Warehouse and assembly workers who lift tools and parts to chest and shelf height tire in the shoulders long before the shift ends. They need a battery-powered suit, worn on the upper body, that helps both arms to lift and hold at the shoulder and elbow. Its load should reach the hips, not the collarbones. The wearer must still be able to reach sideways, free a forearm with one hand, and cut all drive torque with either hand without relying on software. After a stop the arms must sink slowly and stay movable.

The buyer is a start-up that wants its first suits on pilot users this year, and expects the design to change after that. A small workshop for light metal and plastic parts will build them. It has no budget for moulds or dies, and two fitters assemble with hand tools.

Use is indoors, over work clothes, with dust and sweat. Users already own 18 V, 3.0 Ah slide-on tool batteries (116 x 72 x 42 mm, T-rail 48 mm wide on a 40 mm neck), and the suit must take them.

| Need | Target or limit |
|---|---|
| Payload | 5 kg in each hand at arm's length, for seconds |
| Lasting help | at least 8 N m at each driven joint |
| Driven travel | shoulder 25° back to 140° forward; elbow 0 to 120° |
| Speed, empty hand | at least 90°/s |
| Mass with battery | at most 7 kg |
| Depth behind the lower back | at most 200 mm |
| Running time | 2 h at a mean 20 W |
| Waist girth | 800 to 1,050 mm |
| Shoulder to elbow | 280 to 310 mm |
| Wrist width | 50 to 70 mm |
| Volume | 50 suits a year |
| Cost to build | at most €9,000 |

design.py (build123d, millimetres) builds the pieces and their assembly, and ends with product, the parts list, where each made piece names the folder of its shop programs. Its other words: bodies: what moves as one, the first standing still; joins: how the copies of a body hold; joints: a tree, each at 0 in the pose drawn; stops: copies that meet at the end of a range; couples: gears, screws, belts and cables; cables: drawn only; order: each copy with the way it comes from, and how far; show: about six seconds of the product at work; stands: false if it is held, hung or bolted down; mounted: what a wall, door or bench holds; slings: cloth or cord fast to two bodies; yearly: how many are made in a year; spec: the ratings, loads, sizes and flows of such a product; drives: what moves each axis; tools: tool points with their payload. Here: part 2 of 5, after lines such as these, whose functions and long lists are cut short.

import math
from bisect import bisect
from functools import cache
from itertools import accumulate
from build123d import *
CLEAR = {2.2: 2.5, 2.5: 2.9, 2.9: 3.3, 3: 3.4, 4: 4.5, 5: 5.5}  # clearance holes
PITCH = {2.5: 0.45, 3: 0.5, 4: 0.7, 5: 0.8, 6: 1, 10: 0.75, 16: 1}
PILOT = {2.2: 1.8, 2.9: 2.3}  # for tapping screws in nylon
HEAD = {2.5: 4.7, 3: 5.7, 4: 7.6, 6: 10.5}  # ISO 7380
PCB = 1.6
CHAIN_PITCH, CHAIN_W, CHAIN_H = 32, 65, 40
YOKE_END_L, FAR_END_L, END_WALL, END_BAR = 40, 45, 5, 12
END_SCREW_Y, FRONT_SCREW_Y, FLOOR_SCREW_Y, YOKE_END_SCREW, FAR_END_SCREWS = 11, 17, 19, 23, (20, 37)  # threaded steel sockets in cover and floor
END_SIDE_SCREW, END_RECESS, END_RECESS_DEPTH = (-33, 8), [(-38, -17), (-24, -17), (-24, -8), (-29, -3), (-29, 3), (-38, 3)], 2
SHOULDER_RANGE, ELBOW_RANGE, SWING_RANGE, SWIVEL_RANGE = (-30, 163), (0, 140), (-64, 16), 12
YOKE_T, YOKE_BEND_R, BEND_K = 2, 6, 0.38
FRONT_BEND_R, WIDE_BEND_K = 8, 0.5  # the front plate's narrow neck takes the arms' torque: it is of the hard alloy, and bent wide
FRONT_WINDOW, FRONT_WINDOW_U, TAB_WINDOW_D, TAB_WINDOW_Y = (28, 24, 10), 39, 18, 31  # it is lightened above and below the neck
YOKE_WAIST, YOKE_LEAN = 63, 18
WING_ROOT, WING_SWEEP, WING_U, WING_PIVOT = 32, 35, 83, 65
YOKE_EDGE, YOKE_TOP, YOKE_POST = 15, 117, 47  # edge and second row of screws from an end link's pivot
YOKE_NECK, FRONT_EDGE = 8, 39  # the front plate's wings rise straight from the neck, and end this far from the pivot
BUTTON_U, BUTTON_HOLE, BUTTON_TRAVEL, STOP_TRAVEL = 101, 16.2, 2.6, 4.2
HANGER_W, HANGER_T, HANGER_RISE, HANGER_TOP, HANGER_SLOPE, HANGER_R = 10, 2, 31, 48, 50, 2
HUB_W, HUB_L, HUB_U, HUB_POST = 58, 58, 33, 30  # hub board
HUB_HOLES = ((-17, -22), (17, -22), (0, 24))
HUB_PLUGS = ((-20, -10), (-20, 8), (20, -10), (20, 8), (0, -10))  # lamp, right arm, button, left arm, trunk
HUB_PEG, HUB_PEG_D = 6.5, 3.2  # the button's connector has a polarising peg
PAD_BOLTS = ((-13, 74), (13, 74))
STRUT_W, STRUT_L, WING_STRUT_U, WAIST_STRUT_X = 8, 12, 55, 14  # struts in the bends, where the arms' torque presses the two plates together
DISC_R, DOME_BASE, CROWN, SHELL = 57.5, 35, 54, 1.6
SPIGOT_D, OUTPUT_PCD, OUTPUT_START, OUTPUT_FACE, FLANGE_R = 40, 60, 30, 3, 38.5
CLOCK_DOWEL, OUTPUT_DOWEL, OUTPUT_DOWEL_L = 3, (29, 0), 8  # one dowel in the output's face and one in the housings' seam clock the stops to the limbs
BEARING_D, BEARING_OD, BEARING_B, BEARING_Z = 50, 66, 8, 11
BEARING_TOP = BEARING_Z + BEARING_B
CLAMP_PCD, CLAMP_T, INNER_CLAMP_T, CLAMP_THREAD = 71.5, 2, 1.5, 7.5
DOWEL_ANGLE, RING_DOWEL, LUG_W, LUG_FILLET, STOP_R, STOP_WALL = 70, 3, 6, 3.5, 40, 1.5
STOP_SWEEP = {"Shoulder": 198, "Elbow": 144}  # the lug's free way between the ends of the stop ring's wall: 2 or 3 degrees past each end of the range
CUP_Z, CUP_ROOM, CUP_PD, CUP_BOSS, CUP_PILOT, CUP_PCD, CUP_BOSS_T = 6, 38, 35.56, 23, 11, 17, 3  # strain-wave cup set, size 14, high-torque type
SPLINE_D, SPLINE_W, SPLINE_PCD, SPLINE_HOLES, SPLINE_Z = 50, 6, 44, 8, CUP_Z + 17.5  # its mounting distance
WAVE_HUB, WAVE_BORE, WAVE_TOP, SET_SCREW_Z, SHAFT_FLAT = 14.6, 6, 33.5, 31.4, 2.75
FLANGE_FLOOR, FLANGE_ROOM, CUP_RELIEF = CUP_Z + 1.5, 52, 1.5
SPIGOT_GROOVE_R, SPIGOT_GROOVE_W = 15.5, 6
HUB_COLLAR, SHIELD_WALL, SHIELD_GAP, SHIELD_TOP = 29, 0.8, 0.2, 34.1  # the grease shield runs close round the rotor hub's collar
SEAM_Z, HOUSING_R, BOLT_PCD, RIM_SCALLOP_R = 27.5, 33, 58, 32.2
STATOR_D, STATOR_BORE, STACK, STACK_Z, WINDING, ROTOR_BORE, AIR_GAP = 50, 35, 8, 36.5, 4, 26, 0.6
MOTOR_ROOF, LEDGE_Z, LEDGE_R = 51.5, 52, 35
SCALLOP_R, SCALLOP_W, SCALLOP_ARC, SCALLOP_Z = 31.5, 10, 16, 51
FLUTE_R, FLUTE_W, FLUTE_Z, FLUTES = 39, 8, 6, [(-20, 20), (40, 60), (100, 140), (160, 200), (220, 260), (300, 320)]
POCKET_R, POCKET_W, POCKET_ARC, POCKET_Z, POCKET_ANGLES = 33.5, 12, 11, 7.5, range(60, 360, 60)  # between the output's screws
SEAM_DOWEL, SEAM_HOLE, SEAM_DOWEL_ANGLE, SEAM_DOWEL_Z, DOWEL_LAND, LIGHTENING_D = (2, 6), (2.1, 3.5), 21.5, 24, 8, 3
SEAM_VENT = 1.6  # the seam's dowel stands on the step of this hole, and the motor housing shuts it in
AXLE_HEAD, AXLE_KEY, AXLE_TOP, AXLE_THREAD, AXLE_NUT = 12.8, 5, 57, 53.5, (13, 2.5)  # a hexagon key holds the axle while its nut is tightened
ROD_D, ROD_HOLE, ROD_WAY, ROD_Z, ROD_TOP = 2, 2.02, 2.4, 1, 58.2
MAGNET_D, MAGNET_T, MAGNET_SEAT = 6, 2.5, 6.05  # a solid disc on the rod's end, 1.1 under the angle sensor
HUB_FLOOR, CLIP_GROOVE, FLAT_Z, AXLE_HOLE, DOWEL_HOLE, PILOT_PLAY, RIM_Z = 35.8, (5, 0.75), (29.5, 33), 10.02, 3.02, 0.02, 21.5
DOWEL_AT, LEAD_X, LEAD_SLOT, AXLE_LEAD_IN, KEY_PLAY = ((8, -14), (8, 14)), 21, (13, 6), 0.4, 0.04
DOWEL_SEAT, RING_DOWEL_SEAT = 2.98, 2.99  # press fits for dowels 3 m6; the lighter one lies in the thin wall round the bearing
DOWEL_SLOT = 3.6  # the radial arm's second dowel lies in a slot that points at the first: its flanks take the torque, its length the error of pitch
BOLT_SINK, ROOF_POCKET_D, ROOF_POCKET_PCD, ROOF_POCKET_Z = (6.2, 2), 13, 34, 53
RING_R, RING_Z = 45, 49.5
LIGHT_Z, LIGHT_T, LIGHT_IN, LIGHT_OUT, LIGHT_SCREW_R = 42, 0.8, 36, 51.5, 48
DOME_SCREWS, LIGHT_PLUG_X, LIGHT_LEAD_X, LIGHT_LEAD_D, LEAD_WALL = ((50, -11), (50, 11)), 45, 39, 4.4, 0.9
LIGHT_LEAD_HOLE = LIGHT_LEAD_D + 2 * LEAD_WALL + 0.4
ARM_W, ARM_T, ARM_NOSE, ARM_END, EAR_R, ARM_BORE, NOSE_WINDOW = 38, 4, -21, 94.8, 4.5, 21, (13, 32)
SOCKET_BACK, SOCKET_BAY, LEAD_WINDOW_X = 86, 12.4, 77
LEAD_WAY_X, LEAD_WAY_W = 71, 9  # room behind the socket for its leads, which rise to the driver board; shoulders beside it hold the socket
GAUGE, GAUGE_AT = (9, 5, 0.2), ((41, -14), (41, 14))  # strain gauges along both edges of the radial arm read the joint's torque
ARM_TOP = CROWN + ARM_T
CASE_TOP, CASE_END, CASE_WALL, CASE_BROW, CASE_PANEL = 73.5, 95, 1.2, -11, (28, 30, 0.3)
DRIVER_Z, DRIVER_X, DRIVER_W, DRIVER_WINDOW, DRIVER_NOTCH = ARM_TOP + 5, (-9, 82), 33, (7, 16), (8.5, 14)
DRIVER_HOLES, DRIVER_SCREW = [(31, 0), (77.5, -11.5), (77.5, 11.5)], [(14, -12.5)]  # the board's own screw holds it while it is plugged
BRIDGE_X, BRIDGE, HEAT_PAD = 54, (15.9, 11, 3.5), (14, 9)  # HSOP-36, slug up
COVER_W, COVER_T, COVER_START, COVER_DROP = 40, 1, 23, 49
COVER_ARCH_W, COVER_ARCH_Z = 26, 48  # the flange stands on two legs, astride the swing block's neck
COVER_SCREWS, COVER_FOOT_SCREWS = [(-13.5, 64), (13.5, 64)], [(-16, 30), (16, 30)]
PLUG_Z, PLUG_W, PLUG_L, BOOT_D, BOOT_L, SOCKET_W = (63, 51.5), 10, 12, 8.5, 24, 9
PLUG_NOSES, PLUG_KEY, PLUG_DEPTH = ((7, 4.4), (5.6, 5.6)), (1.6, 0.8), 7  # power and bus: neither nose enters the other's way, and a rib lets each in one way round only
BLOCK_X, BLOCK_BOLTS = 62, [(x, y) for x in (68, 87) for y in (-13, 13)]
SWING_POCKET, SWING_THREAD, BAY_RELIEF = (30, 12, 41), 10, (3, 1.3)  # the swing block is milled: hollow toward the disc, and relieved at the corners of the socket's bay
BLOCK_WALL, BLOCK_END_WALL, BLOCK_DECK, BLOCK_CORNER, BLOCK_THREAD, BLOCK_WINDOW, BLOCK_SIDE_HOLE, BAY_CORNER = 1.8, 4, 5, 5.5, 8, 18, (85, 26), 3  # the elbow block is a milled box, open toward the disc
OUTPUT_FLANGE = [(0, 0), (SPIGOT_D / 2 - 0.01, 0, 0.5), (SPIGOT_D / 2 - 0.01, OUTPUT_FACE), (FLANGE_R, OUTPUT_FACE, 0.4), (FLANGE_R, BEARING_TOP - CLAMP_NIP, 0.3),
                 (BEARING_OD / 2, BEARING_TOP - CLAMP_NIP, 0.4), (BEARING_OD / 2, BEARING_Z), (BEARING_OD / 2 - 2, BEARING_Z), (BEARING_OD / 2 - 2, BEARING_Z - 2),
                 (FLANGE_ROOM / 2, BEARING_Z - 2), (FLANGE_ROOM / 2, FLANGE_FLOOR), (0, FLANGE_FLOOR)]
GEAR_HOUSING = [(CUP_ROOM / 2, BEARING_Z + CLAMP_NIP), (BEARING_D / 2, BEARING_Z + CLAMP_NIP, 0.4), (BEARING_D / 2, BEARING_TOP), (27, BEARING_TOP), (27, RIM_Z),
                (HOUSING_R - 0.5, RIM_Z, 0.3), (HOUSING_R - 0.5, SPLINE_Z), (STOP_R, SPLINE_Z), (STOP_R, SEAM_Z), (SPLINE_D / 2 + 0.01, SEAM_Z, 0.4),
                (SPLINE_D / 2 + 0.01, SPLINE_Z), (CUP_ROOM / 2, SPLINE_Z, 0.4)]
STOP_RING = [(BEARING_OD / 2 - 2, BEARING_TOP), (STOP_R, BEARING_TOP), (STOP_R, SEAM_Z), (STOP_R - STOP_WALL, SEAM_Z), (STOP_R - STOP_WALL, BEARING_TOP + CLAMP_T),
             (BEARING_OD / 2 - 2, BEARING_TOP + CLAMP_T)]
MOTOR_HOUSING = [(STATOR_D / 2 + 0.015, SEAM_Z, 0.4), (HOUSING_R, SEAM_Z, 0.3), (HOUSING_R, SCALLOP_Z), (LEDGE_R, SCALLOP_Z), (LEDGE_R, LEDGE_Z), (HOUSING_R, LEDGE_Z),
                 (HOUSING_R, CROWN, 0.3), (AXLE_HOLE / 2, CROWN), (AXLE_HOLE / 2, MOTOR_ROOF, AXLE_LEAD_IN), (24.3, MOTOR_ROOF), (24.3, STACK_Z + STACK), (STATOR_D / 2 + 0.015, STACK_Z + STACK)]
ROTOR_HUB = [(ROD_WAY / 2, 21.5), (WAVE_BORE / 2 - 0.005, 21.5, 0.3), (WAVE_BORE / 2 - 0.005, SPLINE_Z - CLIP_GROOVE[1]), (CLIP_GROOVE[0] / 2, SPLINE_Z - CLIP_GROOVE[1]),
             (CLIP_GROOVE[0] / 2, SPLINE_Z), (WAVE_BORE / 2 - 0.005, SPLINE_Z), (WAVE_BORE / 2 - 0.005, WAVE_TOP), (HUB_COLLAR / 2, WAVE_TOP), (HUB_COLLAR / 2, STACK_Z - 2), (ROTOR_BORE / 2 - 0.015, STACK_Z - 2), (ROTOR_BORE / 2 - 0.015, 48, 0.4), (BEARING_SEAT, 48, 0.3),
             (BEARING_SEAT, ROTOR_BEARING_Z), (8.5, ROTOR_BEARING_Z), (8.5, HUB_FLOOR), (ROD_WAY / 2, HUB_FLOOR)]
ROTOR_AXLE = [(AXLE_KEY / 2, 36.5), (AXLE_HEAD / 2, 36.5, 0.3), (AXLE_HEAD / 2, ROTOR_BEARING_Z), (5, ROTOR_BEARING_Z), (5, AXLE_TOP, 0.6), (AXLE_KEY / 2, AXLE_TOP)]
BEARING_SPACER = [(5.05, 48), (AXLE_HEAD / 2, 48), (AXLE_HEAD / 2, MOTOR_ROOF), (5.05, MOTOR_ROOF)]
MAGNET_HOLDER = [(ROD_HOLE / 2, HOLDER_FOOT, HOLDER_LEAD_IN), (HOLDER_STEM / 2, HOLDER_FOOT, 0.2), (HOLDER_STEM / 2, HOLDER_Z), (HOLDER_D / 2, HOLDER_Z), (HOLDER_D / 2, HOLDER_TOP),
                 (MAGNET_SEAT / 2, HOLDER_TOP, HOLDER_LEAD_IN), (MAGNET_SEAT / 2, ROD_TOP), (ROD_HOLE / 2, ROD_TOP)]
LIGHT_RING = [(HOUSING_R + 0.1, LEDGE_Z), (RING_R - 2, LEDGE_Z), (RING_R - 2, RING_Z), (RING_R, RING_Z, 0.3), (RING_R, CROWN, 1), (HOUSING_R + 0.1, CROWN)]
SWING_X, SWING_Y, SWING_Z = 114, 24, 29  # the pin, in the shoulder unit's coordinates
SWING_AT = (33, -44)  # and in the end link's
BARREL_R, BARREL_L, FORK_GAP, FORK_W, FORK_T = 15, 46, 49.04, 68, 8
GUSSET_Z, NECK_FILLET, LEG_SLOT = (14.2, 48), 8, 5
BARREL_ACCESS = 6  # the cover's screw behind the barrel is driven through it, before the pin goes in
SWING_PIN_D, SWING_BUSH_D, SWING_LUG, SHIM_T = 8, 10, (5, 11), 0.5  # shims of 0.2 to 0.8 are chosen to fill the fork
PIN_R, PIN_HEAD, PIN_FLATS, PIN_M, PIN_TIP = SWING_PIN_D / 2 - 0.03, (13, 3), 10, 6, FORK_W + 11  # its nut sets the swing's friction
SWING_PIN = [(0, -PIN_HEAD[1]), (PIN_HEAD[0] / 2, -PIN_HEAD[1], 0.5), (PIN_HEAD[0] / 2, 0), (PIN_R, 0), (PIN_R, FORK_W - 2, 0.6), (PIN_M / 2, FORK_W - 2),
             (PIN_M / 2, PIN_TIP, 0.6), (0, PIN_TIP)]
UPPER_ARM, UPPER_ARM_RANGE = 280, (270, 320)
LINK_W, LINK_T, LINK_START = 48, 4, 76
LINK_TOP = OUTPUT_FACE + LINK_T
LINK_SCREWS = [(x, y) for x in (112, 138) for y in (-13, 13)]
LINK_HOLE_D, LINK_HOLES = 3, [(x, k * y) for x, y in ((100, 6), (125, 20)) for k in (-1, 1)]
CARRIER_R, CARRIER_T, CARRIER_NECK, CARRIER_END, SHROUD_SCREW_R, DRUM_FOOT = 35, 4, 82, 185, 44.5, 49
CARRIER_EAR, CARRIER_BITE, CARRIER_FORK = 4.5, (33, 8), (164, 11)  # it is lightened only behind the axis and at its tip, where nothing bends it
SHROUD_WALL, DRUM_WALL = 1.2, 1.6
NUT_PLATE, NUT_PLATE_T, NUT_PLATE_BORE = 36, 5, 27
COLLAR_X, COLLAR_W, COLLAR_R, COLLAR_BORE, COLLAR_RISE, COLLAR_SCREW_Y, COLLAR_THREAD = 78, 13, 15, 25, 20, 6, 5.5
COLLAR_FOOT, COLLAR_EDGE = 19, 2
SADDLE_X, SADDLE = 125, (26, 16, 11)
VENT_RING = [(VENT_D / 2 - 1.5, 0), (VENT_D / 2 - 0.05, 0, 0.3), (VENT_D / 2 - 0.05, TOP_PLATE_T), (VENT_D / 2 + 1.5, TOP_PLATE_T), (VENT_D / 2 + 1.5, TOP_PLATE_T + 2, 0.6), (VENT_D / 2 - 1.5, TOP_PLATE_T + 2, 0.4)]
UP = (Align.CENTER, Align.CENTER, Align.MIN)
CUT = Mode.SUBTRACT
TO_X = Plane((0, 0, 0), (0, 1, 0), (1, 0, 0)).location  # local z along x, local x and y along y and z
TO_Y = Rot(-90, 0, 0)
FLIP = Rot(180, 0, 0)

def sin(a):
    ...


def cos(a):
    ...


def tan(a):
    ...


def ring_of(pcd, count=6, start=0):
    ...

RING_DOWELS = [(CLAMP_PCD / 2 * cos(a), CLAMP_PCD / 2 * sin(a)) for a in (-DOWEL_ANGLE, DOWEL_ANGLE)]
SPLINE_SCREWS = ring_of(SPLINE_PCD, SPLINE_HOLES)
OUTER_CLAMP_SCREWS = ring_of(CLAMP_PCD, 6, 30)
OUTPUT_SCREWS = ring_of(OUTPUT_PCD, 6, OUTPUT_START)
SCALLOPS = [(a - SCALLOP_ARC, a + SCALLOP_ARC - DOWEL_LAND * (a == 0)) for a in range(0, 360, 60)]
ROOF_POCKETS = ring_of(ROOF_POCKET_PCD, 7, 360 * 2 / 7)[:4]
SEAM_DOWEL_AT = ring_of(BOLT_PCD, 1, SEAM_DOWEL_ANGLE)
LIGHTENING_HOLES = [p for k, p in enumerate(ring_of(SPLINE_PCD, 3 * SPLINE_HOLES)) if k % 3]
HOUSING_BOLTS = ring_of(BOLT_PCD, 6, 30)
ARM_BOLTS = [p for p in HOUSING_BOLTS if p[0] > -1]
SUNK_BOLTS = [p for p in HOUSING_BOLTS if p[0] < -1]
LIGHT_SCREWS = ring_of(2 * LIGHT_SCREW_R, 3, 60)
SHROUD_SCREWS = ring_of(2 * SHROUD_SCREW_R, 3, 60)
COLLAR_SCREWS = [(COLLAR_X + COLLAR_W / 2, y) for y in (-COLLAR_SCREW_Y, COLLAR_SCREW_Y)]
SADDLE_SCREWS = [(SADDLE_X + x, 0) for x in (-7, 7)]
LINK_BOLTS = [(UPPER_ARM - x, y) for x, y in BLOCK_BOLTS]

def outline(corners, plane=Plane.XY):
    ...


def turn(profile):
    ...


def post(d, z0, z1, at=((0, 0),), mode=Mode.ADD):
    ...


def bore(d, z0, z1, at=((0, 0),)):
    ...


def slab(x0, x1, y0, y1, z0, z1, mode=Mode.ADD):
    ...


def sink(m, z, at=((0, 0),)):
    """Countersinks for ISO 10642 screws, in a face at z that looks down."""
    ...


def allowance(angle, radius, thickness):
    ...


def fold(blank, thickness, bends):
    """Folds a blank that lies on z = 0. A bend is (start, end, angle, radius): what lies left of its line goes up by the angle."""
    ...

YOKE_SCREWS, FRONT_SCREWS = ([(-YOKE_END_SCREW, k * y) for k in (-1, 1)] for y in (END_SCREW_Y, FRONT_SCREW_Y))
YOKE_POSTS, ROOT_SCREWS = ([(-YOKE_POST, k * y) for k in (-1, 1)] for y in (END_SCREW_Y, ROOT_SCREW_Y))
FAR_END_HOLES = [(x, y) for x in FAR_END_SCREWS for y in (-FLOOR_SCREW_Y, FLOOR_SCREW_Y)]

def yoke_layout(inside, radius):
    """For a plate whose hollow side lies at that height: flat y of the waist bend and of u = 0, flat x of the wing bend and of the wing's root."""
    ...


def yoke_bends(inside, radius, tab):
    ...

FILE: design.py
def yoke_blank(inside, radius, tab, slots):
    _, u, wing, root = yoke_layout(inside, radius)
    tip, low, high = root + WING_PIVOT - (YOKE_EDGE if slots else FRONT_EDGE), u + WING_U - CHAIN_W / 2 - 2, u + WING_U + CHAIN_W / 2 - 2
    knee, spread = (wing + 3, u + 27), END_SCREW_Y if slots else FRONT_SCREW_Y
    gusset = [(knee[0] - 6, knee[1] - 6), (knee[0] + 8, knee[1] + 8)] if slots else []
    with BuildSketch() as blank:
        with BuildLine():
            Polyline((0, YOKE_EDGE), (tab, YOKE_EDGE), (tab, u + YOKE_NECK), *gusset, (tip, low), (tip, high), (wing + 3, u + YOKE_TOP), (0, u + YOKE_TOP), close=True)
        make_face()
        fillet([v for v in blank.vertices() if v.X > tip - 1 or (v.X > 1 and v.Y < YOKE_EDGE + 1)], 4)
        with Locations((root + WING_PIVOT, u + WING_U)):
            with Locations(*(YOKE_POSTS if slots else ROOT_SCREWS)):
                Circle(CLEAR[3 if slots else 4] / 2, mode=CUT)
            if slots:
                with Locations(*[(x + 10, y) for x, y in YOKE_SCREWS]):
                    SlotCenterToCenter(20, CLEAR[4], mode=CUT)
        if slots:
            fillet([v for v in blank.vertices() if abs(v.X - knee[0] - 8) < 0.1], 20)
        with Locations((END_SCREW_Y, YOKE_POST)):
            Circle(CLEAR[3] / 2, mode=CUT)
        with Locations((spread, YOKE_END_SCREW + 3 * slots)):
            SlotCenterToCenter(6, CLEAR[4], rotation=90, mode=CUT) if slots else Circle(CLEAR[4] / 2, mode=CUT)
        mirror(about=Plane.YZ)
    return blank.sketch


YOKE_SHEET, FRONT_SHEET = (CHAIN_H / 2, YOKE_BEND_R, CHAIN_W / 2), (-CHAIN_H / 2 - YOKE_T, FRONT_BEND_R, 22.5)  # height of the hollow side, bend radius, half the tab


def yoke_plate_blank():
    with BuildSketch() as blank:
        add(yoke_blank(*YOKE_SHEET, True))
        with Locations((0, yoke_layout(*YOKE_SHEET[:2])[1] + BUTTON_U)):
            Circle(BUTTON_HOLE / 2, mode=CUT)
    return blank.sketch


def front_plate_blank():
    u = yoke_layout(*FRONT_SHEET[:2])[1]
    with BuildSketch() as blank:
        add(yoke_blank(*FRONT_SHEET, False))
        with Locations(*[(x, u + HUB_U + y) for x, y in HUB_HOLES]):
            Circle(CLEAR[3] / 2, mode=CUT)
        with Locations(*[(x, u + y) for x, y in PAD_BOLTS]):
            Circle(5.4 / 2, mode=CUT)  # clinch nuts M4
        with Locations((0, u + BUTTON_U)):
            SlotOverall(40, 22, mode=CUT)  # a window
        with Locations((0, u + FRONT_WINDOW_U)):
            RectangleRounded(*FRONT_WINDOW, mode=CUT)
        with Locations((0, TAB_WINDOW_Y)):
            Circle(TAB_WINDOW_D / 2, mode=CUT)
    return blank.sketch


def make_yoke():
    with BuildPart() as yoke:
        add(fold(yoke_plate_blank(), YOKE_T, yoke_bends(*YOKE_SHEET)))
    return yoke.part


def make_front_plate():
    with BuildPart() as plate:
        add(fold(front_plate_blank(), YOKE_T, yoke_bends(*FRONT_SHEET)))
    return plate.part


def make_strut(angle):
    """Stands in a bend of that angle: z along its bisector, y along the bend."""
    apex, fall = CHAIN_H / 2 / cos(angle / 2), STRUT_W / 2 * tan(angle / 2)
    with BuildPart() as strut:
        with BuildSketch(Plane.XZ) as section:
            Polygon(*[(k * x, k * apex - fall * (x != 0)) for k in (-1, 1) for x in (STRUT_W / 2, 0, -STRUT_W / 2)], align=None)
            for z, radius in ((apex, YOKE_BEND_R), (-apex, FRONT_BEND_R + YOKE_T)):
                fillet([v for v in section.vertices() if abs(v.Y - z) < 0.01], radius)
            SlotOverall(CHAIN_H - 8, STRUT_W / 2, rotation=90, mode=CUT)
        extrude(amount=STRUT_L / 2, both=True)
    return strut.part


def make_wing_strut():
    return make_strut(WING_SWEEP)


def make_waist_strut():
    return make_strut(YOKE_LEAN)


HANGER_FOOT = WING_ROOT + (WING_PIVOT + END_SIDE_SCREW[0]) * cos(WING_SWEEP) + END_SIDE_SCREW[1] * sin(WING_SWEEP)
HANGER_Z = END_SIDE_SCREW[1] * cos(WING_SWEEP) - (WING_PIVOT + END_SIDE_SCREW[0]) * sin(WING_SWEEP)


def hanger_layout():
    """Flat x of the upper bend, the lower bend and the screw; the top bar stays flat."""
    half, back = allowance(HANGER_SLOPE, HANGER_R, HANGER_T) / 2, (HANGER_R + HANGER_T / 2) * tan(HANGER_SLOPE / 2)
    upper = HANGER_TOP / 2 - back + half
    lower = upper + HANGER_RISE / sin(HANGER_SLOPE) - 2 * back + 2 * half
    return upper, lower, lower + half - back + HANGER_FOOT - HANGER_TOP / 2 - HANGER_RISE / tan(HANGER_SLOPE)


def hanger_blank():
    screw = hanger_layout()[2]
    with BuildSketch() as blank:
        SlotCenterToCenter(2 * screw, HANGER_W)
        with Locations((-screw, 0), (screw, 0)):
            Circle(CLEAR[3] / 2, mode=CUT)
    return blank.sketch


def hanger_bends():
    upper, lower, _ = hanger_layout()
    return [((k * x, k * HANGER_W / 2), (k * x, -k * HANGER_W / 2), a, HANGER_R) for k in (1, -1) for x, a in ((upper, -HANGER_SLOPE), (lower, HANGER_SLOPE))]


def make_hanger():
    with BuildPart() as hanger:
        add(fold(hanger_blank(), HANGER_T, hanger_bends()))
    return hanger.part


def make_board(length, width, holes, x=0, thickness=PCB):
    with BuildPart() as board:
        with BuildSketch():
            with Locations((x, 0)):
                Rectangle(length, width)
            with Locations(*holes):
                Circle(1.6, mode=CUT)
        extrude(amount=thickness)
    return board.part


def make_hub_board():
    with BuildPart() as board:
        add(make_board(HUB_W, HUB_L, [(-x, y) for x, y in HUB_HOLES]))
        bore(HUB_PEG_D, 0, PCB, [(HUB_PLUGS[2][0], HUB_PLUGS[2][1] - HUB_PEG)])
    return board.part


def make_plug_block(w, d, h):
    """A mated wire-to-board or panel connector, with its latch and key rib."""
    with BuildPart() as plug:
        slab(-w / 2, w / 2, -d / 2, d / 2, 0, h)
        chamfer(plug.edges().filter_by(Axis.Z), 0.8)
        slab(-w / 2, w / 2, -d / 2, d / 2, 0.4 * h, 0.4 * h + 0.6, CUT)
        slab(0.6 - w / 2, w / 2 - 0.6, 0.6 - d / 2, d / 2 - 0.6, 0.4 * h, 0.4 * h + 0.6)
        slab(-w / 6, w / 6, d / 2, d / 2 + 1.2, 0.3 * h, 0.9 * h)
    return plug.part


def make_button_body():
    with BuildPart() as body:
        turn([(0, -26), (7, -26), (7, -15), (8, -15), (8, 0), (9, 0), (9, 2, 0.8), (6.1, 2), (6.1, -3.1), (0, -3.1)])
        for x, y in ((-4, 0), (0, 0), (4, 0), (0, -4), (0, 4)):
            slab(x - 0.25, x + 0.25, y - 1.4, y + 1.4, -33, -26)
    return body.part


def make_button_lens():
    with BuildPart() as lens:
        turn([(0, -0.5), (6.05, -0.5), (6.05, 2.3, 0.25), (0, 2.3)])
    return lens.part


# ================================================================ joint unit
def scallops(radius, width, spans):
    """What an end mill leaves that comes in from outside, runs along an arc and goes out again."""
    with BuildSketch() as cuts:
        for start, end in spans:
            SlotArc(Edge.make_circle(radius, start_angle=start, end_angle=end), width)
            with PolarLocations(radius, 2, start, end - start, endpoint=True):
                Rectangle(width, width, align=(Align.MIN, Align.CENTER))
    return cuts.sketch


def make_output_flange():
    with BuildPart() as flange:
        turn(OUTPUT_FLANGE)
        for inner, z in ((CUP_PILOT - PILOT_PLAY, CUP_Z), (CUP_BOSS, CUP_Z - CUP_RELIEF)):
            with BuildSketch(Plane.XY.offset(z)):
                Circle(FLANGE_ROOM / 2)
                Circle(inner / 2, mode=CUT)
            extrude(amount=FLANGE_FLOOR - z, mode=CUT)
        with BuildSketch(Plane.XY.offset(FLUTE_Z)):
            for start, end in FLUTES:
                SlotArc(Edge.make_circle(FLUTE_R, start_angle=start, end_angle=end), FLUTE_W)
        extrude(amount=BEARING_TOP, mode=CUT)
        extrude(flat_ring(2 * SPIGOT_GROOVE_R - SPIGOT_GROOVE_W, 2 * SPIGOT_GROOVE_R + SPIGOT_GROOVE_W), OUTPUT_FACE, mode=CUT)
        bore(ROD_HOLE, 0, FLANGE_FLOOR)
        bore(4, 0, CUP_Z, ring_of(CUP_PCD))
        bore(4, OUTPUT_FACE, BEARING_Z, OUTPUT_SCREWS)
        bore(DOWEL_SEAT, OUTPUT_FACE, BEARING_Z, [OUTPUT_DOWEL])
        extrude(scallops(POCKET_R, POCKET_W, [(a - POCKET_ARC, a + POCKET_ARC) for a in POCKET_ANGLES]), POCKET_Z, mode=CUT)
        bore(2.5, BEARING_TOP - CLAMP_THREAD, BEARING_TOP, OUTER_CLAMP_SCREWS)
        bore(2.5 - PITCH[2.5], BEARING_TOP - CLAMP_THREAD - 1.5, BEARING_TOP, OUTER_CLAMP_SCREWS)
        bore(RING_DOWEL_SEAT, BEARING_Z, BEARING_TOP, RING_DOWELS)
        bore(RING_DOWEL - 0.2, BEARING_Z - 1, BEARING_TOP, RING_DOWELS)
    return flange.part


def lug_outline():
    """The gear housing's rim: scalloped between its bolts, with the lug that the stop ring meets."""
    with BuildSketch() as rim:
        Circle(HOUSING_R)
        Rectangle(STOP_R + 2, LUG_W, align=(Align.MIN, Align.CENTER))
        fillet([v for v in rim.vertices() if abs(abs(v.Y) - LUG_W / 2) < 0.01 and v.X < HOUSING_R], LUG_FILLET)
        for k in range(1, 6):
            SlotArc(Edge.make_circle(RIM_SCALLOP_R, start_angle=60 * k - SCALLOP_ARC, end_angle=60 * k + SCALLOP_ARC), SCALLOP_W, mode=CUT)
    return rim.sketch


def make_gear_housing():
    with BuildPart() as housing:
        turn(GEAR_HOUSING)
        extrude(lug_outline(), SEAM_Z, mode=Mode.INTERSECT)
        bore(3, BEARING_Z, SPLINE_Z, SPLINE_SCREWS)
        bore(3, BEARING_TOP, SEAM_Z, HOUSING_BOLTS)
        bore(SEAM_DOWEL[0], SEAM_DOWEL_Z, SEAM_Z, SEAM_DOWEL_AT)
        bore(SEAM_VENT, BEARING_TOP, SEAM_Z, SEAM_DOWEL_AT)
        bore(LIGHTENING_D, BEARING_Z, SPLINE_Z, LIGHTENING_HOLES)
    return housing.part


def make_motor_housing():
    with BuildPart() as housing:
        turn(MOTOR_HOUSING)
        extrude(scallops(SCALLOP_R, SCALLOP_W, SCALLOPS), SCALLOP_Z, mode=CUT)
        bore(SEAM_HOLE[0], SEAM_Z, SEAM_Z + SEAM_HOLE[1], SEAM_DOWEL_AT)
        bore(ROOF_POCKET_D, MOTOR_ROOF, ROOF_POCKET_Z, ROOF_POCKETS)
        bore(CLEAR[3], SEAM_Z, CROWN, HOUSING_BOLTS)
        bore(BOLT_SINK[0], CROWN - BOLT_SINK[1], CROWN, SUNK_BOLTS)
        bore(DOWEL_SEAT, MOTOR_ROOF, CROWN, DOWEL_AT)
        with BuildSketch(Plane.XY.offset(MOTOR_ROOF)):
            with Locations((LEAD_X, 0)):
                SlotOverall(*LEAD_SLOT, rotation=90)
        extrude(amount=CROWN - MOTOR_ROOF, mode=CUT)
    return housing.part


def flat_ring(inner, outer, *holes):
    with BuildSketch() as ring:
        Circle(outer / 2)
        Circle(inner / 2, mode=CUT)
        for d, at in holes:
            with Locations(*at):
                Circle(d / 2, mode=CUT)
    return ring.sketch


def make_stop_ring(joint):
    """Clamps the output bearing's outer ring. Its wall is cut away where the gear housing's lug runs."""
    start, top = 180 - STOP_SWEEP[joint] / 2, BEARING_TOP + CLAMP_T
    with BuildPart() as ring:
        turn(STOP_RING)
        with BuildSketch(Plane.XY.offset(top)):
            add(scallops(STOP_R - 2, LUG_W, [(start, 360 - start)]))
        extrude(amount=SEAM_Z - top, mode=CUT)
        bore(CLEAR[2.5], BEARING_TOP, top, OUTER_CLAMP_SCREWS)
        bore(DOWEL_HOLE, BEARING_TOP, top, RING_DOWELS)
    return ring.part


def make_shoulder_stop_ring():
    return make_stop_ring("Shoulder")


def make_elbow_stop_ring():
    return make_stop_ring("Elbow")


def make_inner_clamp_ring():
    with BuildPart() as ring:
        extrude(flat_ring(CUP_ROOM, BEARING_D + 4, (CLEAR[3], SPLINE_SCREWS), (LIGHTENING_D, LIGHTENING_HOLES)), INNER_CLAMP_T)
    return ring.part


def make_circular_spline():
    with BuildPart() as ring:
        turn([(0.501 * CUP_PD, SPLINE_Z), (SPLINE_D / 2, SPLINE_Z, 0.5), (SPLINE_D / 2, SPLINE_Z + SPLINE_W, 0.5), (0.501 * CUP_PD, SPLINE_Z + SPLINE_W)])
        bore(3.5, SPLINE_Z, SPLINE_Z + SPLINE_W, SPLINE_SCREWS)
    return ring.part


def make_flexspline():
    r, t, b, z, top = 0.4965 * CUP_PD, 0.43, CUP_BOSS / 2, CUP_Z, SPLINE_Z + SPLINE_W
    with BuildPart() as cup:
        turn([(CUP_PILOT / 2, z), (b, z), (b, z + t / 2), (r - 4 * t, z + t / 2), (r - t / 2, z + 4 * t), (r - t / 2, SPLINE_Z - t), (r, SPLINE_Z), (r, top), (r - 1.5 * t, top),
              (r - 1.5 * t, z + 4.5 * t), (r - 4.5 * t, z + 1.5 * t), (b, z + 1.5 * t), (b, z + CUP_BOSS_T), (CUP_PILOT / 2, z + CUP_BOSS_T)])
        bore(4.5, z, z + CUP_BOSS_T, ring_of(CUP_PCD))
    return cup.part


SET_SCREWS = [Pos(0, 0, SET_SCREW_Z) * Rot(0, 0, a) * Rot(0, 90, 0) for a in (0, -90)]


def make_wave_generator():
    r, race, top = 0.475 * CUP_PD, 0.41 * CUP_PD, SPLINE_Z + SPLINE_W - 0.3
    with BuildPart() as plug:
        turn([(WAVE_BORE / 2, SPLINE_Z), (r, SPLINE_Z, 0.3), (r, top), (race + 1, top), (race + 1, top - 1), (race - 1, top - 1), (race - 1, top),
              (WAVE_HUB / 2, top), (WAVE_HUB / 2, WAVE_TOP), (WAVE_BORE / 2, WAVE_TOP, 0.3)])
        with Locations(*SET_SCREWS):
            bore(3, 0, WAVE_HUB / 2 + 0.1)
    return plug.part


def make_stator_stack():
    with BuildPart() as stack:
        post(STATOR_D, STACK_Z, STACK_Z + STACK)
        bore(STATOR_BORE, STACK_Z, STACK_Z + STACK)
        with Locations((0, 0, STACK_Z)), PolarLocations(STATOR_BORE / 2, 18):
            Box(2.4, 1.2, STACK, align=UP, mode=CUT)  # slot mouths
    return stack.part


def make_stator_windings():
    inner, outer = STATOR_BORE / 2 + 1.3, STATOR_D / 2 - 1.6
    with BuildPart() as windings:
        for z, way in ((STACK_Z, -1), (STACK_Z + STACK, 1)):
            turn([(inner, z), (outer, z), (outer, z + way * WINDING, 1.2), (inner, z + way * WINDING, 1.2)])
            with Locations((0, 0, z + way * WINDING)), PolarLocations((inner + outer) / 2, 18):
                Box(7, 0.8, 1.5 * WINDING, mode=CUT)  # between the coils
    return windings.part


def make_hall_board():
    z = STACK_Z + STACK + WINDING
    with BuildPart() as board:
        post(46, z, z + 1.2)
        bore(STATOR_BORE + 0.8, z, z + 1.2)
        slab(-STATOR_D, 0, -STATOR_D, STATOR_D, z, z + 1.2, CUT)
        with Locations((0, 0, STACK_Z + STACK + 0.2)), PolarLocations(STATOR_BORE / 2 + 0.65, 3, -12, 36):
            Box(1, 2.8, WINDING + 0.6, align=UP)  # Hall sensors
    return board.part


def make_magnet_rotor():
    with BuildPart() as rotor:
        post(STATOR_BORE - 2 * AIR_GAP, STACK_Z - 2, STACK_Z + STACK + 2)
        bore(ROTOR_BORE, STACK_Z - 2, STACK_Z + STACK + 2)
        with Locations((0, 0, STACK_Z - 2)), PolarLocations(STATOR_BORE / 2 - AIR_GAP, 20):
            Box(4.3, 0.5, STACK + 4, align=UP, mode=CUT)  # between the magnets
    return rotor.part


def make_rotor_hub():
    with BuildPart() as hub:
        turn(ROTOR_HUB)
        slab(SHAFT_FLAT, 4, -3, 3, *FLAT_Z, CUT)
        slab(-3, 3, -4, -SHAFT_FLAT, *FLAT_Z, CUT)
    return hub.part


def make_turned(profile):
    with BuildPart() as piece:
        turn(profile)
    return piece.part


def make_rotor_axle():
    with BuildPart() as axle:
        turn(ROTOR_AXLE)
        with BuildSketch():
            RegularPolygon((AXLE_KEY + KEY_PLAY) / 2, 6, major_radius=False)
        extrude(amount=AXLE_TOP, mode=CUT)
    return axle.part


def make_grease_shield():
    """Keeps the gear's grease out of the motor. It is sealed on the circular spline, between the screws' heads."""
    foot, w, lip = SPLINE_Z + SPLINE_W, SHIELD_WALL, HUB_COLLAR / 2 + SHIELD_GAP
    with BuildPart() as shield:
        turn([(18.1, foot), (SPLINE_D / 2 - 0.15, foot), (SPLINE_D / 2 - 0.15, foot + w), (18.1 + w, foot + w), (18.1 + w, foot + 2.2), (17, SHIELD_TOP), (lip, SHIELD_TOP),
              (lip, SHIELD_TOP - w), (16.6, SHIELD_TOP - w), (18.1, foot + 1.8)])
        with Locations((0, 0, foot)), PolarLocations(SPLINE_PCD / 2, SPLINE_HOLES):
            Cylinder(HEAD[3] / 2 + 0.15, w, align=UP, mode=CUT)
            Box(HEAD[3], HEAD[3] + 0.3, w, align=(Align.MIN, Align.CENTER, Align.MIN), mode=CUT)
    return shield.part


def make_bearing_spacer():
    return make_turned(BEARING_SPACER)


def make_light_ring():
    with BuildPart() as ring:
        turn(LIGHT_RING)
        bore(LIGHT_LEAD_HOLE, LEDGE_Z, CROWN, [(LIGHT_LEAD_X, 0)])  # under the radial arm
    return ring.part


def make_swing_pin():
    with BuildPart() as pin:
        turn(SWING_PIN)
        for y in (-1, 1):
            slab(-PIN_FLATS, PIN_FLATS, y * PIN_FLATS / 2, y * PIN_FLATS, -PIN_HEAD[1], 0, CUT)
    return pin.part

def make_vent_ring():
    return make_turned(VENT_RING)


def make_sensor_rod():
    with BuildPart() as rod:
        post(ROD_D, ROD_Z, ROD_TOP)
    return rod.part


def make_magnet_holder():
    return make_turned(MAGNET_HOLDER)


def make_sensor_magnet():
    with BuildPart() as magnet:
        post(MAGNET_D, 0, MAGNET_T)
    return magnet.part


def make_dome():
    seat = RING_R + 0.1
    with BuildPart() as dome:
        with BuildSketch(Plane.XZ):
            with BuildLine():
                ThreePointArc((seat + 1, CROWN - 1), (54.4, 45.6), (DISC_R, DOME_BASE))
                Line((DISC_R, DOME_BASE), (DISC_R - SHELL, DOME_BASE))
                ThreePointArc((DISC_R - SHELL, DOME_BASE), (54.2, 42.3), (50.2, RING_Z - 1.5))
                Polyline((50.2, RING_Z - 1.5), (RING_R - 2, RING_Z - 1.5), (RING_R - 2, RING_Z), (seat, RING_Z), (seat, CROWN - 1), (seat + 1, CROWN - 1))
            make_face()
        revolve(axis=Axis.Z)
        post(6, LIGHT_Z + LIGHT_T, RING_Z - 1, LIGHT_SCREWS)
        post(7, RING_Z - 5, CROWN, DOME_SCREWS)  # under the radial arm
        slab(LIGHT_LEAD_X, RING_R, -3.5, 3.5, RING_Z - 1.5, RING_Z)
        post(LIGHT_LEAD_D + 2 * LEAD_WALL, RING_Z - 1.5, ARM_TOP + 0.5, [(LIGHT_LEAD_X, 0)])  # lines the ring's and the arm's hole for the light leads
        bore(PILOT[2.2], LIGHT_Z, RING_Z, LIGHT_SCREWS)
        bore(PILOT[2.9], LIGHT_Z, CROWN, DOME_SCREWS)
        bore(LIGHT_LEAD_D, LIGHT_Z, ARM_TOP + 0.5, [(LIGHT_LEAD_X, 0)])
    return dome.part


def make_light_board():
    with BuildPart() as board:
        extrude(flat_ring(2 * LIGHT_IN, 2 * LIGHT_OUT, (2.4, LIGHT_SCREWS)), LIGHT_T)
    return board.part


def radial_arm_blank():
    with BuildSketch() as blank:
        with Locations(((ARM_NOSE + ARM_END) / 2, 0)):
            RectangleRounded(ARM_END - ARM_NOSE, ARM_W, 2)
        SlotCenterToCenter(BOLT_PCD, 2 * EAR_R, rotation=90)
        Circle(ARM_BORE / 2, mode=CUT)
        with Locations((ARM_NOSE + (ARM_W - NOSE_WINDOW[1]) / 2, 0)):
            RectangleRounded(*NOSE_WINDOW, 2, align=(Align.MIN, Align.CENTER), mode=CUT)
        with Locations((LEAD_X, 0)):
            SlotOverall(*LEAD_SLOT, rotation=90, mode=CUT)
        with Locations((LIGHT_LEAD_X, 0)):
            Circle(LIGHT_LEAD_HOLE / 2, mode=CUT)
        with Locations((LEAD_WAY_X, 0)):
            SlotOverall(ARM_END - LEAD_WAY_X, LEAD_WAY_W, align=(Align.MIN, Align.CENTER), mode=CUT)
        with Locations((SOCKET_BACK, 0)):
            Rectangle(ARM_END, SOCKET_BAY, align=(Align.MIN, Align.CENTER), mode=CUT)
    return blank.sketch


def make_radial_arm():
    with BuildPart() as arm:
        extrude(radial_arm_blank(), ARM_T)
        bore(CLEAR[3], 0, ARM_T, ARM_BOLTS + list(DOME_SCREWS))
        bore(3, 0, ARM_T, DRIVER_HOLES + DRIVER_SCREW)
        bore(DOWEL_HOLE, 0, ARM_T, DOWEL_AT[:1])
        with BuildSketch():
            with Locations(DOWEL_AT[1]):
                SlotOverall(DOWEL_SLOT, DOWEL_HOLE, rotation=90)
        extrude(amount=ARM_T, mode=CUT)
        bore(CLEAR[4], 0, ARM_T, BLOCK_BOLTS)
        with Locations(Pos(0, 0, ARM_T) * FLIP):
            sink(4, 0, BLOCK_BOLTS)
    return arm.part


def make_torque_gauge():
    with BuildPart() as gauge:
        Box(*GAUGE, align=UP)
    return gauge.part


def make_lead_bush():
    """Lines the slot in the radial arm and the motor housing. It is slit, and goes round the leads after their plugs have passed."""
    with BuildPart() as bush:
        for more, z0, z1, mode in ((-0.4, MOTOR_ROOF - 0.5, ARM_TOP, Mode.ADD), (2, ARM_TOP, ARM_TOP + 1, Mode.ADD), (-0.4 - 2 * LEAD_WALL, MOTOR_ROOF - 0.5, ARM_TOP + 1, CUT)):
            with BuildSketch(Plane.XY.offset(z0)):
                SlotOverall(*[size + more for size in LEAD_SLOT], rotation=90)
            extrude(amount=z1 - z0, mode=mode)
        slab(0, LEAD_SLOT[1], -0.9, 0.9, MOTOR_ROOF - 0.5, ARM_TOP + 1, CUT)
    return bush.part


def make_bridge_chip():
    length, width, height = BRIDGE
    with BuildPart() as chip:
        Box(length, width, height, align=UP)
        chamfer(chip.edges().group_by(Axis.Z)[-1], 0.5)
        Box(11.4, 14.2, 0.3, align=UP)  # two rows of leads
    return chip.part


BRIDGE_TOP = DRIVER_Z + PCB + BRIDGE[2]


def make_heat_pad():
    """As fitted: squeezed from 6 to 5.4 between the chip's slug and the aluminium cover."""
    with BuildPart() as pad:
        Box(*HEAT_PAD, CASE_TOP - BRIDGE_TOP, align=UP)
    return pad.part


def make_driver_board():
    with BuildPart() as board:
        add(make_board(DRIVER_X[1] - DRIVER_X[0], DRIVER_W, DRIVER_HOLES + DRIVER_SCREW, sum(DRIVER_X) / 2))
        with BuildSketch():  # the leads come up here
            with Locations((LEAD_X, 0)):
                RectangleRounded(*DRIVER_WINDOW, 1.5)
            with Locations((DRIVER_X[1], 0)):
                RectangleRounded(2 * DRIVER_NOTCH[0], DRIVER_NOTCH[1], 1.5)
        extrude(amount=PCB, mode=CUT)
    return board.part


def make_driver_case():
    rim, w, end = ARM_TOP + 0.1, CASE_WALL, SOCKET_BACK
    with BuildPart() as case:
        extrude(outline([(ARM_NOSE, rim), (CASE_END, rim), (CASE_END, CASE_TOP, COVER_T), (CASE_BROW, CASE_TOP), (ARM_NOSE, rim + 4)], Plane.XZ), ARM_W / 2, both=True)
        fillet([e for e in case.edges() if e.center().X < CASE_BROW + 0.1 and e.center().Z > rim + 0.1], 1.5)
        extrude(outline([(ARM_NOSE + w, rim), (end, rim), (end, CASE_TOP - w), (CASE_BROW + 0.8, CASE_TOP - w), (ARM_NOSE + w, rim + 3.4)], Plane.XZ), ARM_W / 2 - w, both=True, mode=CUT)
        slab(end, CASE_END, -SOCKET_BAY / 2, SOCKET_BAY / 2, rim, PLUG_Z[0] + SOCKET_BAY / 2, CUT)
        for y, z in COVER_SCREWS:  # the end wall is hollow above its screws
            slab(end, CASE_END - 1.5 * w, math.copysign(SOCKET_BAY / 2 + w, y), math.copysign(ARM_W / 2 - w, y), z + 3, CASE_TOP - w, CUT)
        post(6.5, DRIVER_Z + PCB, CASE_TOP - 1, DRIVER_HOLES)
        post(9, CASE_TOP - 4, CASE_TOP - 1, DRIVER_HOLES[1:])
        bore(CLEAR[3], DRIVER_Z, CASE_TOP, DRIVER_HOLES)
        bore(6.2, CASE_TOP - 2.5, CASE_TOP, DRIVER_HOLES[1:])
        with Locations((BRIDGE_X, 0, CASE_TOP)):
            Box(HEAT_PAD[0] + 0.4, HEAT_PAD[1] + 0.4, 2 * w, mode=CUT)
        with BuildSketch(Plane.XY.offset(CASE_TOP)):  # a sunk panel between brow and cover
            with Locations(((CASE_BROW + COVER_START) / 2, 0)):
                RectangleRounded(*CASE_PANEL[:2], 2)
        extrude(amount=-CASE_PANEL[2], mode=CUT)
        with Locations(TO_X):
            bore(PILOT[2.2], end + 1.5, CASE_END, COVER_SCREWS)
    return case.part


COVER_BEND = CASE_END - COVER_T + allowance(90, COVER_T, COVER_T) / 2
COVER_BENDS = [((COVER_BEND, COVER_W / 2), (COVER_BEND, -COVER_W / 2), -90, COVER_T)]


def joint_cover_blank():
    flat = lambda z: COVER_BEND + allowance(90, COVER_T, COVER_T) / 2 + CASE_TOP - COVER_T - z
    end = flat(CASE_TOP + COVER_T - COVER_DROP)
    with BuildSketch() as blank:
        with Locations(((COVER_START + end) / 2, 0)):
            RectangleRounded(end - COVER_START, COVER_W, 2.5)
        with Locations(DRIVER_HOLES[0]):
            Circle(CLEAR[3] / 2, mode=CUT)
        for d, screws in ((2.2, COVER_SCREWS), (2.5, COVER_FOOT_SCREWS)):
            with Locations(*[(flat(z), y) for y, z in screws]):
                Circle(CLEAR[d] / 2, mode=CUT)
        with Locations((flat(sum(PLUG_Z) / 2), 0)):
            RectangleRounded(PLUG_Z[0] - PLUG_Z[1] + SOCKET_W, SOCKET_W, 0.5, mode=CUT)
        with Locations((flat(COVER_ARCH_Z), 0)):
            RectangleRounded(COVER_DROP, COVER_ARCH_W, 1.5, align=(Align.MIN, Align.CENTER), mode=CUT)
    return blank.sketch


def make_joint_cover():
    with BuildPart() as cover:
        add(fold(joint_cover_blank(), COVER_T, COVER_BENDS))
    return cover.part


def plug_nose(width, height):
    with BuildSketch() as nose:
        Rectangle(width, height)
        with Locations((0, height / 2)):
            Rectangle(*PLUG_KEY, align=(Align.CENTER, Align.MIN))
    return nose.sketch


def make_joint_socket():
    half, face = SOCKET_W / 2 - 0.2, CASE_END + COVER_T
    with BuildPart() as socket:
        slab(SOCKET_BACK, CASE_END, -6, 6, PLUG_Z[1] - 6, PLUG_Z[0] + 6)
        slab(CASE_END, face, -half, half, PLUG_Z[1] - half, PLUG_Z[0] + half)
        for z, nose in zip(PLUG_Z, PLUG_NOSES):
            with BuildSketch(Plane(Pos(face, 0, z) * TO_X)):
                add(plug_nose(*nose))
            extrude(amount=-PLUG_DEPTH - 0.2, mode=CUT)
    return socket.part


def make_joint_plug(nose):
    with BuildPart() as plug:
        slab(-PLUG_W / 2, PLUG_W / 2, -PLUG_W / 2, PLUG_W / 2, 0, PLUG_L)
        chamfer(plug.edges().filter_by(Axis.Z), 1)
        extrude(plug_nose(*nose), -PLUG_DEPTH)
        slab(PLUG_W / 2, PLUG_W / 2 + 1.2, -2, 2, 1, PLUG_L - 3)  # latch
    return plug.part


def make_plug_boot():
    with BuildPart() as boot:
        turn([(0, PLUG_L), (PLUG_W / 2, PLUG_L), (PLUG_W / 2, PLUG_L + 8), (BOOT_D / 2, PLUG_L + 11), (BOOT_D / 2 - 0.3, PLUG_L + BOOT_L), (0, PLUG_L + BOOT_L)])
    return boot.part


# ================================================================ arm
BLOCK_H, BLOCK_L = CROWN - LINK_TOP, ARM_END - BLOCK_X
BLOCK = Plane((ARM_END, 0, CROWN - BLOCK_H / 2), (0, 0, 1), (-1, 0, 0)).location  # x along the elbow's axis, z from the end wall toward the disc
BLOCK_POCKET = (BLOCK_H - 2 * BLOCK_DECK, ARM_W - 2 * BLOCK_WALL)
BLOCK_BAY_X = BLOCK_H / 2 - (CROWN - PLUG_Z[1]) - SOCKET_BAY / 2 - BAY_CORNER
BLOCK_WAY = ARM_END - LEAD_WINDOW_X - BLOCK_WINDOW / 4
BLOCK_FACES = [Plane((k * BLOCK_H / 2, 0, 0), (0, 0, 1), (-k, 0, 0)).location for k in (-1, 1)]  # z into the block
BLOCK_HOLES = [(ARM_END - x, y) for x, y in BLOCK_BOLTS]
BLOCK_PILOTS = [(z - CROWN + BLOCK_H / 2, y) for y, z in COVER_FOOT_SCREWS]
BLOCK_SIDE = Pos(BLOCK_SIDE_HOLE[1] - CROWN + BLOCK_H / 2, -ARM_W / 2, ARM_END - BLOCK_SIDE_HOLE[0]) * TO_Y


def make_elbow_block():
    with BuildPart() as block:
        Box(BLOCK_H, ARM_W, BLOCK_L, align=UP)
        with BuildSketch(Plane.XY.offset(BLOCK_END_WALL)):
            RectangleRounded(*BLOCK_POCKET, BLOCK_CORNER)
        extrude(amount=BLOCK_L, mode=CUT)
        with BuildSketch():  # the socket's bay
            with Locations((BLOCK_BAY_X, 0)):
                RectangleRounded(BLOCK_H, SOCKET_BAY, BAY_CORNER, align=(Align.MIN, Align.CENTER))
        extrude(amount=ARM_END - SOCKET_BACK, mode=CUT)
        slab(BLOCK_POCKET[0] / 2, BLOCK_H / 2, -LEAD_WAY_W / 2, LEAD_WAY_W / 2, 0, BLOCK_WAY, CUT)  # opens the bay into the window behind it
        bore(2.5, 0, BLOCK_END_WALL, BLOCK_PILOTS)
        with Locations(*BLOCK_FACES):
            bore(4, 0, BLOCK_THREAD, BLOCK_HOLES)
            bore(BLOCK_WINDOW, 0, BLOCK_DECK + 1, [(ARM_END - LEAD_WINDOW_X, 0)])
        with Locations(BLOCK_SIDE):
            bore(4, 0, ARM_W)
    return block.part


SWING_FOOT = 9


def barrel_outline():
    """The barrel, with two lugs that lie on the fork's plate at the ends of the swing."""
    face, (root, tip) = -SWING_AT[1] - CHAIN_H / 2 - FORK_T, SWING_LUG
    with BuildSketch() as barrel:
        Circle(BARREL_R)
        for angle, way in zip(SWING_RANGE, (-1, 1)):
            back = math.degrees(math.atan2(tip, face) + math.acos(BARREL_R / math.hypot(tip, face)))
            corners = [(0, 0), (BARREL_R - 1, 0), (face, way * root), (face, way * tip), (BARREL_R * cos(back), way * BARREL_R * sin(back))]
            Polygon(*corners[::way], align=None, rotation=angle)
    return barrel.sketch


def swing_web():
    """Gusset and neck, which join the barrel to the block over its whole length and height; a rounded slot takes the cover's leg."""
    low, high, side, cheek = -SWING_Y - BARREL_L / 2, -SWING_Y + BARREL_L / 2, ARM_W / 2, SWING_X - BARREL_R
    with BuildPart() as web:
        with BuildSketch(Plane.XY.offset(GUSSET_Z[0])) as plan:
            Polygon((BLOCK_X + 2, 2 - side), (BLOCK_X + 2, -side), (cheek, low), (SWING_X, low), (SWING_X, high), (ARM_END, high), (ARM_END, side - 2), (ARM_END - 2, side - 2),
                    (ARM_END - 2, 2 - side), align=None)
            fillet(plan.vertices().sort_by_distance((ARM_END, high))[0], NECK_FILLET)
        extrude(amount=GUSSET_Z[1] - GUSSET_Z[0])
        extrude(outline([(cheek, GUSSET_Z[1]), (SWING_X, SWING_Z + BARREL_R - 0.2), (SWING_X, CROWN), (cheek, CROWN)], Plane.XZ), -low, both=True, mode=CUT)
        slab(ARM_END, SWING_X, -COVER_W / 2, side, PLUG_Z[1] - SOCKET_BAY / 2, CROWN, CUT)
        with BuildPart(mode=CUT) as slot:
            slab(ARM_END, ARM_END + LEG_SLOT, -(COVER_W + LEG_SLOT) / 2, (LEG_SLOT - COVER_ARCH_W) / 2, CASE_TOP + COVER_T - COVER_DROP - LEG_SLOT / 2, CROWN)
            fillet(slot.edges(), LEG_SLOT / 2 - 0.1)
    return web.part


def make_swing_block_left():
    low, high, side = -SWING_Y - BARREL_L / 2, -SWING_Y + BARREL_L / 2, ARM_W / 2
    with BuildPart() as block:
        slab(BLOCK_X, ARM_END, -side, side, SWING_FOOT, CROWN)
        fillet(block.edges().filter_by(Axis.Z), 2)
        add(swing_web())
        slab(SOCKET_BACK, ARM_END, -SOCKET_BAY / 2, SOCKET_BAY / 2, PLUG_Z[1] - SOCKET_BAY / 2, CROWN, CUT)
        bore(BAY_RELIEF[0], PLUG_Z[1] - SOCKET_BAY / 2, CROWN, [(SOCKET_BACK + BAY_RELIEF[1], k * SOCKET_BAY / 2) for k in (-1, 1)])
        with BuildSketch(Plane.XY.offset(PLUG_Z[1] - LEAD_WAY_W / 2)):  # the leads' way
            with Locations((LEAD_WAY_X, 0)):
                SlotOverall(ARM_END - LEAD_WAY_X, LEAD_WAY_W, align=(Align.MIN, Align.CENTER))
        extrude(amount=CROWN - PLUG_Z[1] + LEAD_WAY_W / 2, mode=CUT)
        width, floor, deck = SWING_POCKET
        with BuildSketch(Plane.YZ.offset(BLOCK_X)):
            with Locations((0, (floor + deck) / 2)):
                RectangleRounded(width, deck - floor, BLOCK_CORNER)
        extrude(amount=SOCKET_BACK - BLOCK_X, mode=CUT)
        with BuildSketch(Plane((SWING_X, high, SWING_Z), (1, 0, 0), (0, -1, 0))):
            add(barrel_outline())
        extrude(amount=BARREL_L)
        with Locations(Pos(SWING_X, 0, SWING_Z) * TO_Y):
            bore(SWING_BUSH_D, low, high)
        bore(4, CROWN - SWING_THREAD, CROWN, BLOCK_BOLTS)
        with Locations(TO_X):
            bore(2.5, CASE_END - 6, CASE_END, COVER_FOOT_SCREWS)
            bore(2.5 - PITCH[2.5], CASE_END - 7.5, CASE_END, COVER_FOOT_SCREWS)
            bore(BARREL_ACCESS, CASE_END + COVER_T, SWING_X + BARREL_R, COVER_FOOT_SCREWS[:1])
    return block.part


def make_swing_block_right():
    with BuildPart() as block:
        add(mirror(make_swing_block_left(), Plane.XZ, mode=Mode.PRIVATE))
    return block.part


def make_swing_fork():
    (x, z), back, start = SWING_AT, -CHAIN_H / 2, FAR_END_SCREWS[0] - 7
    with BuildPart() as fork:
        with BuildSketch(Plane.XZ):
            Polygon((start, back), (start, back - FORK_T), (x - BARREL_R * cos(15), z - BARREL_R * sin(15)), (x, z), (FAR_END_L, z), (FAR_END_L, back), align=None)
            with Locations((x, z)):
                Circle(BARREL_R)
        extrude(amount=FORK_W / 2, both=True)
        slab(0, 2 * FAR_END_L, -FORK_GAP / 2, FORK_GAP / 2, back - FORK_T, 2 * z, CUT)
        bore(CLEAR[4], back - FORK_T, back, FAR_END_HOLES)
        sink(4, back - FORK_T, FAR_END_HOLES)
        with Locations(Pos(x, 0, z) * TO_Y):
            bore(SWING_PIN_D + 0.2, -FORK_W / 2, FORK_W / 2)
    return fork.part


def shoulder_carrier_blank():
    slots = (LINK_SCREWS[0][0] + UPPER_ARM_RANGE[0] - UPPER_ARM, LINK_SCREWS[-1][0] + UPPER_ARM_RANGE[1] - UPPER_ARM)
    with BuildSketch() as blank:
        Circle(CARRIER_R)
        with Locations(*SHROUD_SCREWS):
            Circle(CARRIER_EAR)
        with PolarLocations(SHROUD_SCREW_R, 3, 60):
            Rectangle(SHROUD_SCREW_R, 2 * CARRIER_EAR, align=(Align.MAX, Align.CENTER))
        with PolarLocations(CARRIER_BITE[0], 2, 120, 240):
            Circle(CARRIER_BITE[1], mode=CUT)
        side = [SHROUD_SCREWS[0], (SHROUD_SCREWS[0][0] + CARRIER_EAR * cos(72), SHROUD_SCREWS[0][1] + CARRIER_EAR * sin(72)), (CARRIER_NECK, LINK_W / 2), (CARRIER_END, LINK_W / 2)]
        Polygon((0, 0), *[(x, -y) for x, y in side], *side[::-1], align=None)
        fillet([v for v in blank.vertices() if v.X > CARRIER_END - 1], 6)
        fillet([v for v in blank.vertices() if abs(v.X - CARRIER_NECK) < 0.1], 60)
        with Locations(*[(sum(slots) / 2, y) for _, y in LINK_SCREWS[:2]]):
            SlotCenterToCenter(slots[1] - slots[0], 4.3, mode=CUT)
        with Locations((CARRIER_FORK[0], 0)):
            SlotOverall(slots[1] + 2 - CARRIER_FORK[0], CARRIER_FORK[1], align=(Align.MIN, Align.CENTER), mode=CUT)
        with Locations(*OUTPUT_SCREWS):
            Circle(CLEAR[4] / 2, mode=CUT)
        Circle(SPIGOT_D / 2 + 0.1, mode=CUT)
    return blank.sketch


def make_shoulder_carrier():
    with BuildPart() as carrier:
        extrude(shoulder_carrier_blank(), CARRIER_T)
        bore(CLEAR[3], 0, CARRIER_T, [*SHROUD_SCREWS, OUTPUT_DOWEL])
    return carrier.part


def drum(floor, bottom, t):
    """The black shell round the output flange, whose lip runs inside the dome."""
    top, wall, deck = DOME_BASE - 0.7, DISC_R - t, OUTPUT_FACE + t
    with BuildSketch(Plane.XZ) as section:
        with BuildLine():
            Polyline((DISC_R, 17), (DISC_R, top), (54.5, top), (54.5, top + 2.7), (53.3, top + 2.7), (53.3, top - 1), (wall, top - 3), (wall, 17))
            ThreePointArc((wall, 17), (wall - 1.9, deck + 5), (48.5, deck))
            Polyline((48.5, deck), (FLANGE_R + 0.6, deck), (FLANGE_R + 0.6, OUTPUT_FACE), *([(floor, OUTPUT_FACE), (floor, bottom)] if bottom < OUTPUT_FACE else []), (DRUM_FOOT, bottom))
            ThreePointArc((DRUM_FOOT, bottom), (55.3, 7.5 + bottom / 3), (DISC_R, 17))
        make_face()
    return section.sketch


def make_shoulder_shroud():
    with BuildPart() as shroud:
        revolve(drum(FLANGE_R, OUTPUT_FACE, SHROUD_WALL), Axis.Z)
        post(7, OUTPUT_FACE + 1, 11, SHROUD_SCREWS)
        bore(PILOT[2.9], OUTPUT_FACE, 11, SHROUD_SCREWS)
    return shroud.part


def link_blank():
    end = UPPER_ARM - BLOCK_X
    with BuildSketch() as blank:
        with Locations(((LINK_START + end) / 2, 0)):
            RectangleRounded(end - LINK_START, LINK_W, 3)
        with Locations(*LINK_SCREWS):
            Circle(CLEAR[4] / 2, mode=CUT)
        with Locations((UPPER_ARM - LEAD_WINDOW_X, 0)):
            SlotOverall(24, 14, mode=CUT)  # under the elbow block
    return blank.sketch


def make_upper_arm_link():
    with BuildPart() as link:
        extrude(link_blank(), LINK_T)
        bore(CLEAR[4], 0, LINK_T, LINK_BOLTS)
        sink(4, 0, LINK_BOLTS)
        bore(CLEAR[3], 0, LINK_T, COLLAR_SCREWS + SADDLE_SCREWS)
        sink(3, 0, COLLAR_SCREWS + SADDLE_SCREWS)
        bore(LINK_HOLE_D, 0, LINK_T, LINK_HOLES)
    return link.part


NUT_PLATE_HOLES = [(x - SADDLE_X, y) for x, y in LINK_SCREWS]


def nut_plate_blank():
    with BuildSketch() as blank:
        RectangleRounded(NUT_PLATE, NUT_PLATE, 5)
        Circle(NUT_PLATE_BORE / 2, mode=CUT)
    return blank.sketch


def make_nut_plate():
    with BuildPart() as plate:
        extrude(nut_plate_blank(), NUT_PLATE_T)
        bore(4, 0, NUT_PLATE_T, NUT_PLATE_HOLES)
    return plate.part


def collar_outline():
    """A ring on a narrow foot, whose flanks are tangent to it."""
    half = COLLAR_FOOT / 2
    lean = math.degrees(math.asin(COLLAR_R / math.hypot(half, COLLAR_RISE)) - math.atan2(half, COLLAR_RISE))
    x, y = COLLAR_R * cos(lean), COLLAR_RISE - COLLAR_R * sin(lean)
    with BuildSketch() as shape:
        with BuildLine():
            Polyline((-x, y), (-half, 0), (half, 0), (x, y))
            ThreePointArc((x, y), (0, COLLAR_RISE + COLLAR_R), (-x, y))
        make_face()
    return shape.sketch


def make_cable_collar():
    with BuildPart() as collar:
        extrude(collar_outline(), COLLAR_W)
        chamfer(collar.edges().group_by(Axis.Z)[0] + collar.edges().group_by(Axis.Z)[-1], COLLAR_EDGE)
        bore(COLLAR_BORE, 0, COLLAR_W, [(0, COLLAR_RISE)])
        with Locations(*[Pos(x, 0, COLLAR_W / 2) * TO_Y for x in (-COLLAR_SCREW_Y, COLLAR_SCREW_Y)]):
            bore(3, 0, COLLAR_THREAD)
            bore(3 - PITCH[3], 0, COLLAR_THREAD + 1.5)
    return collar.part
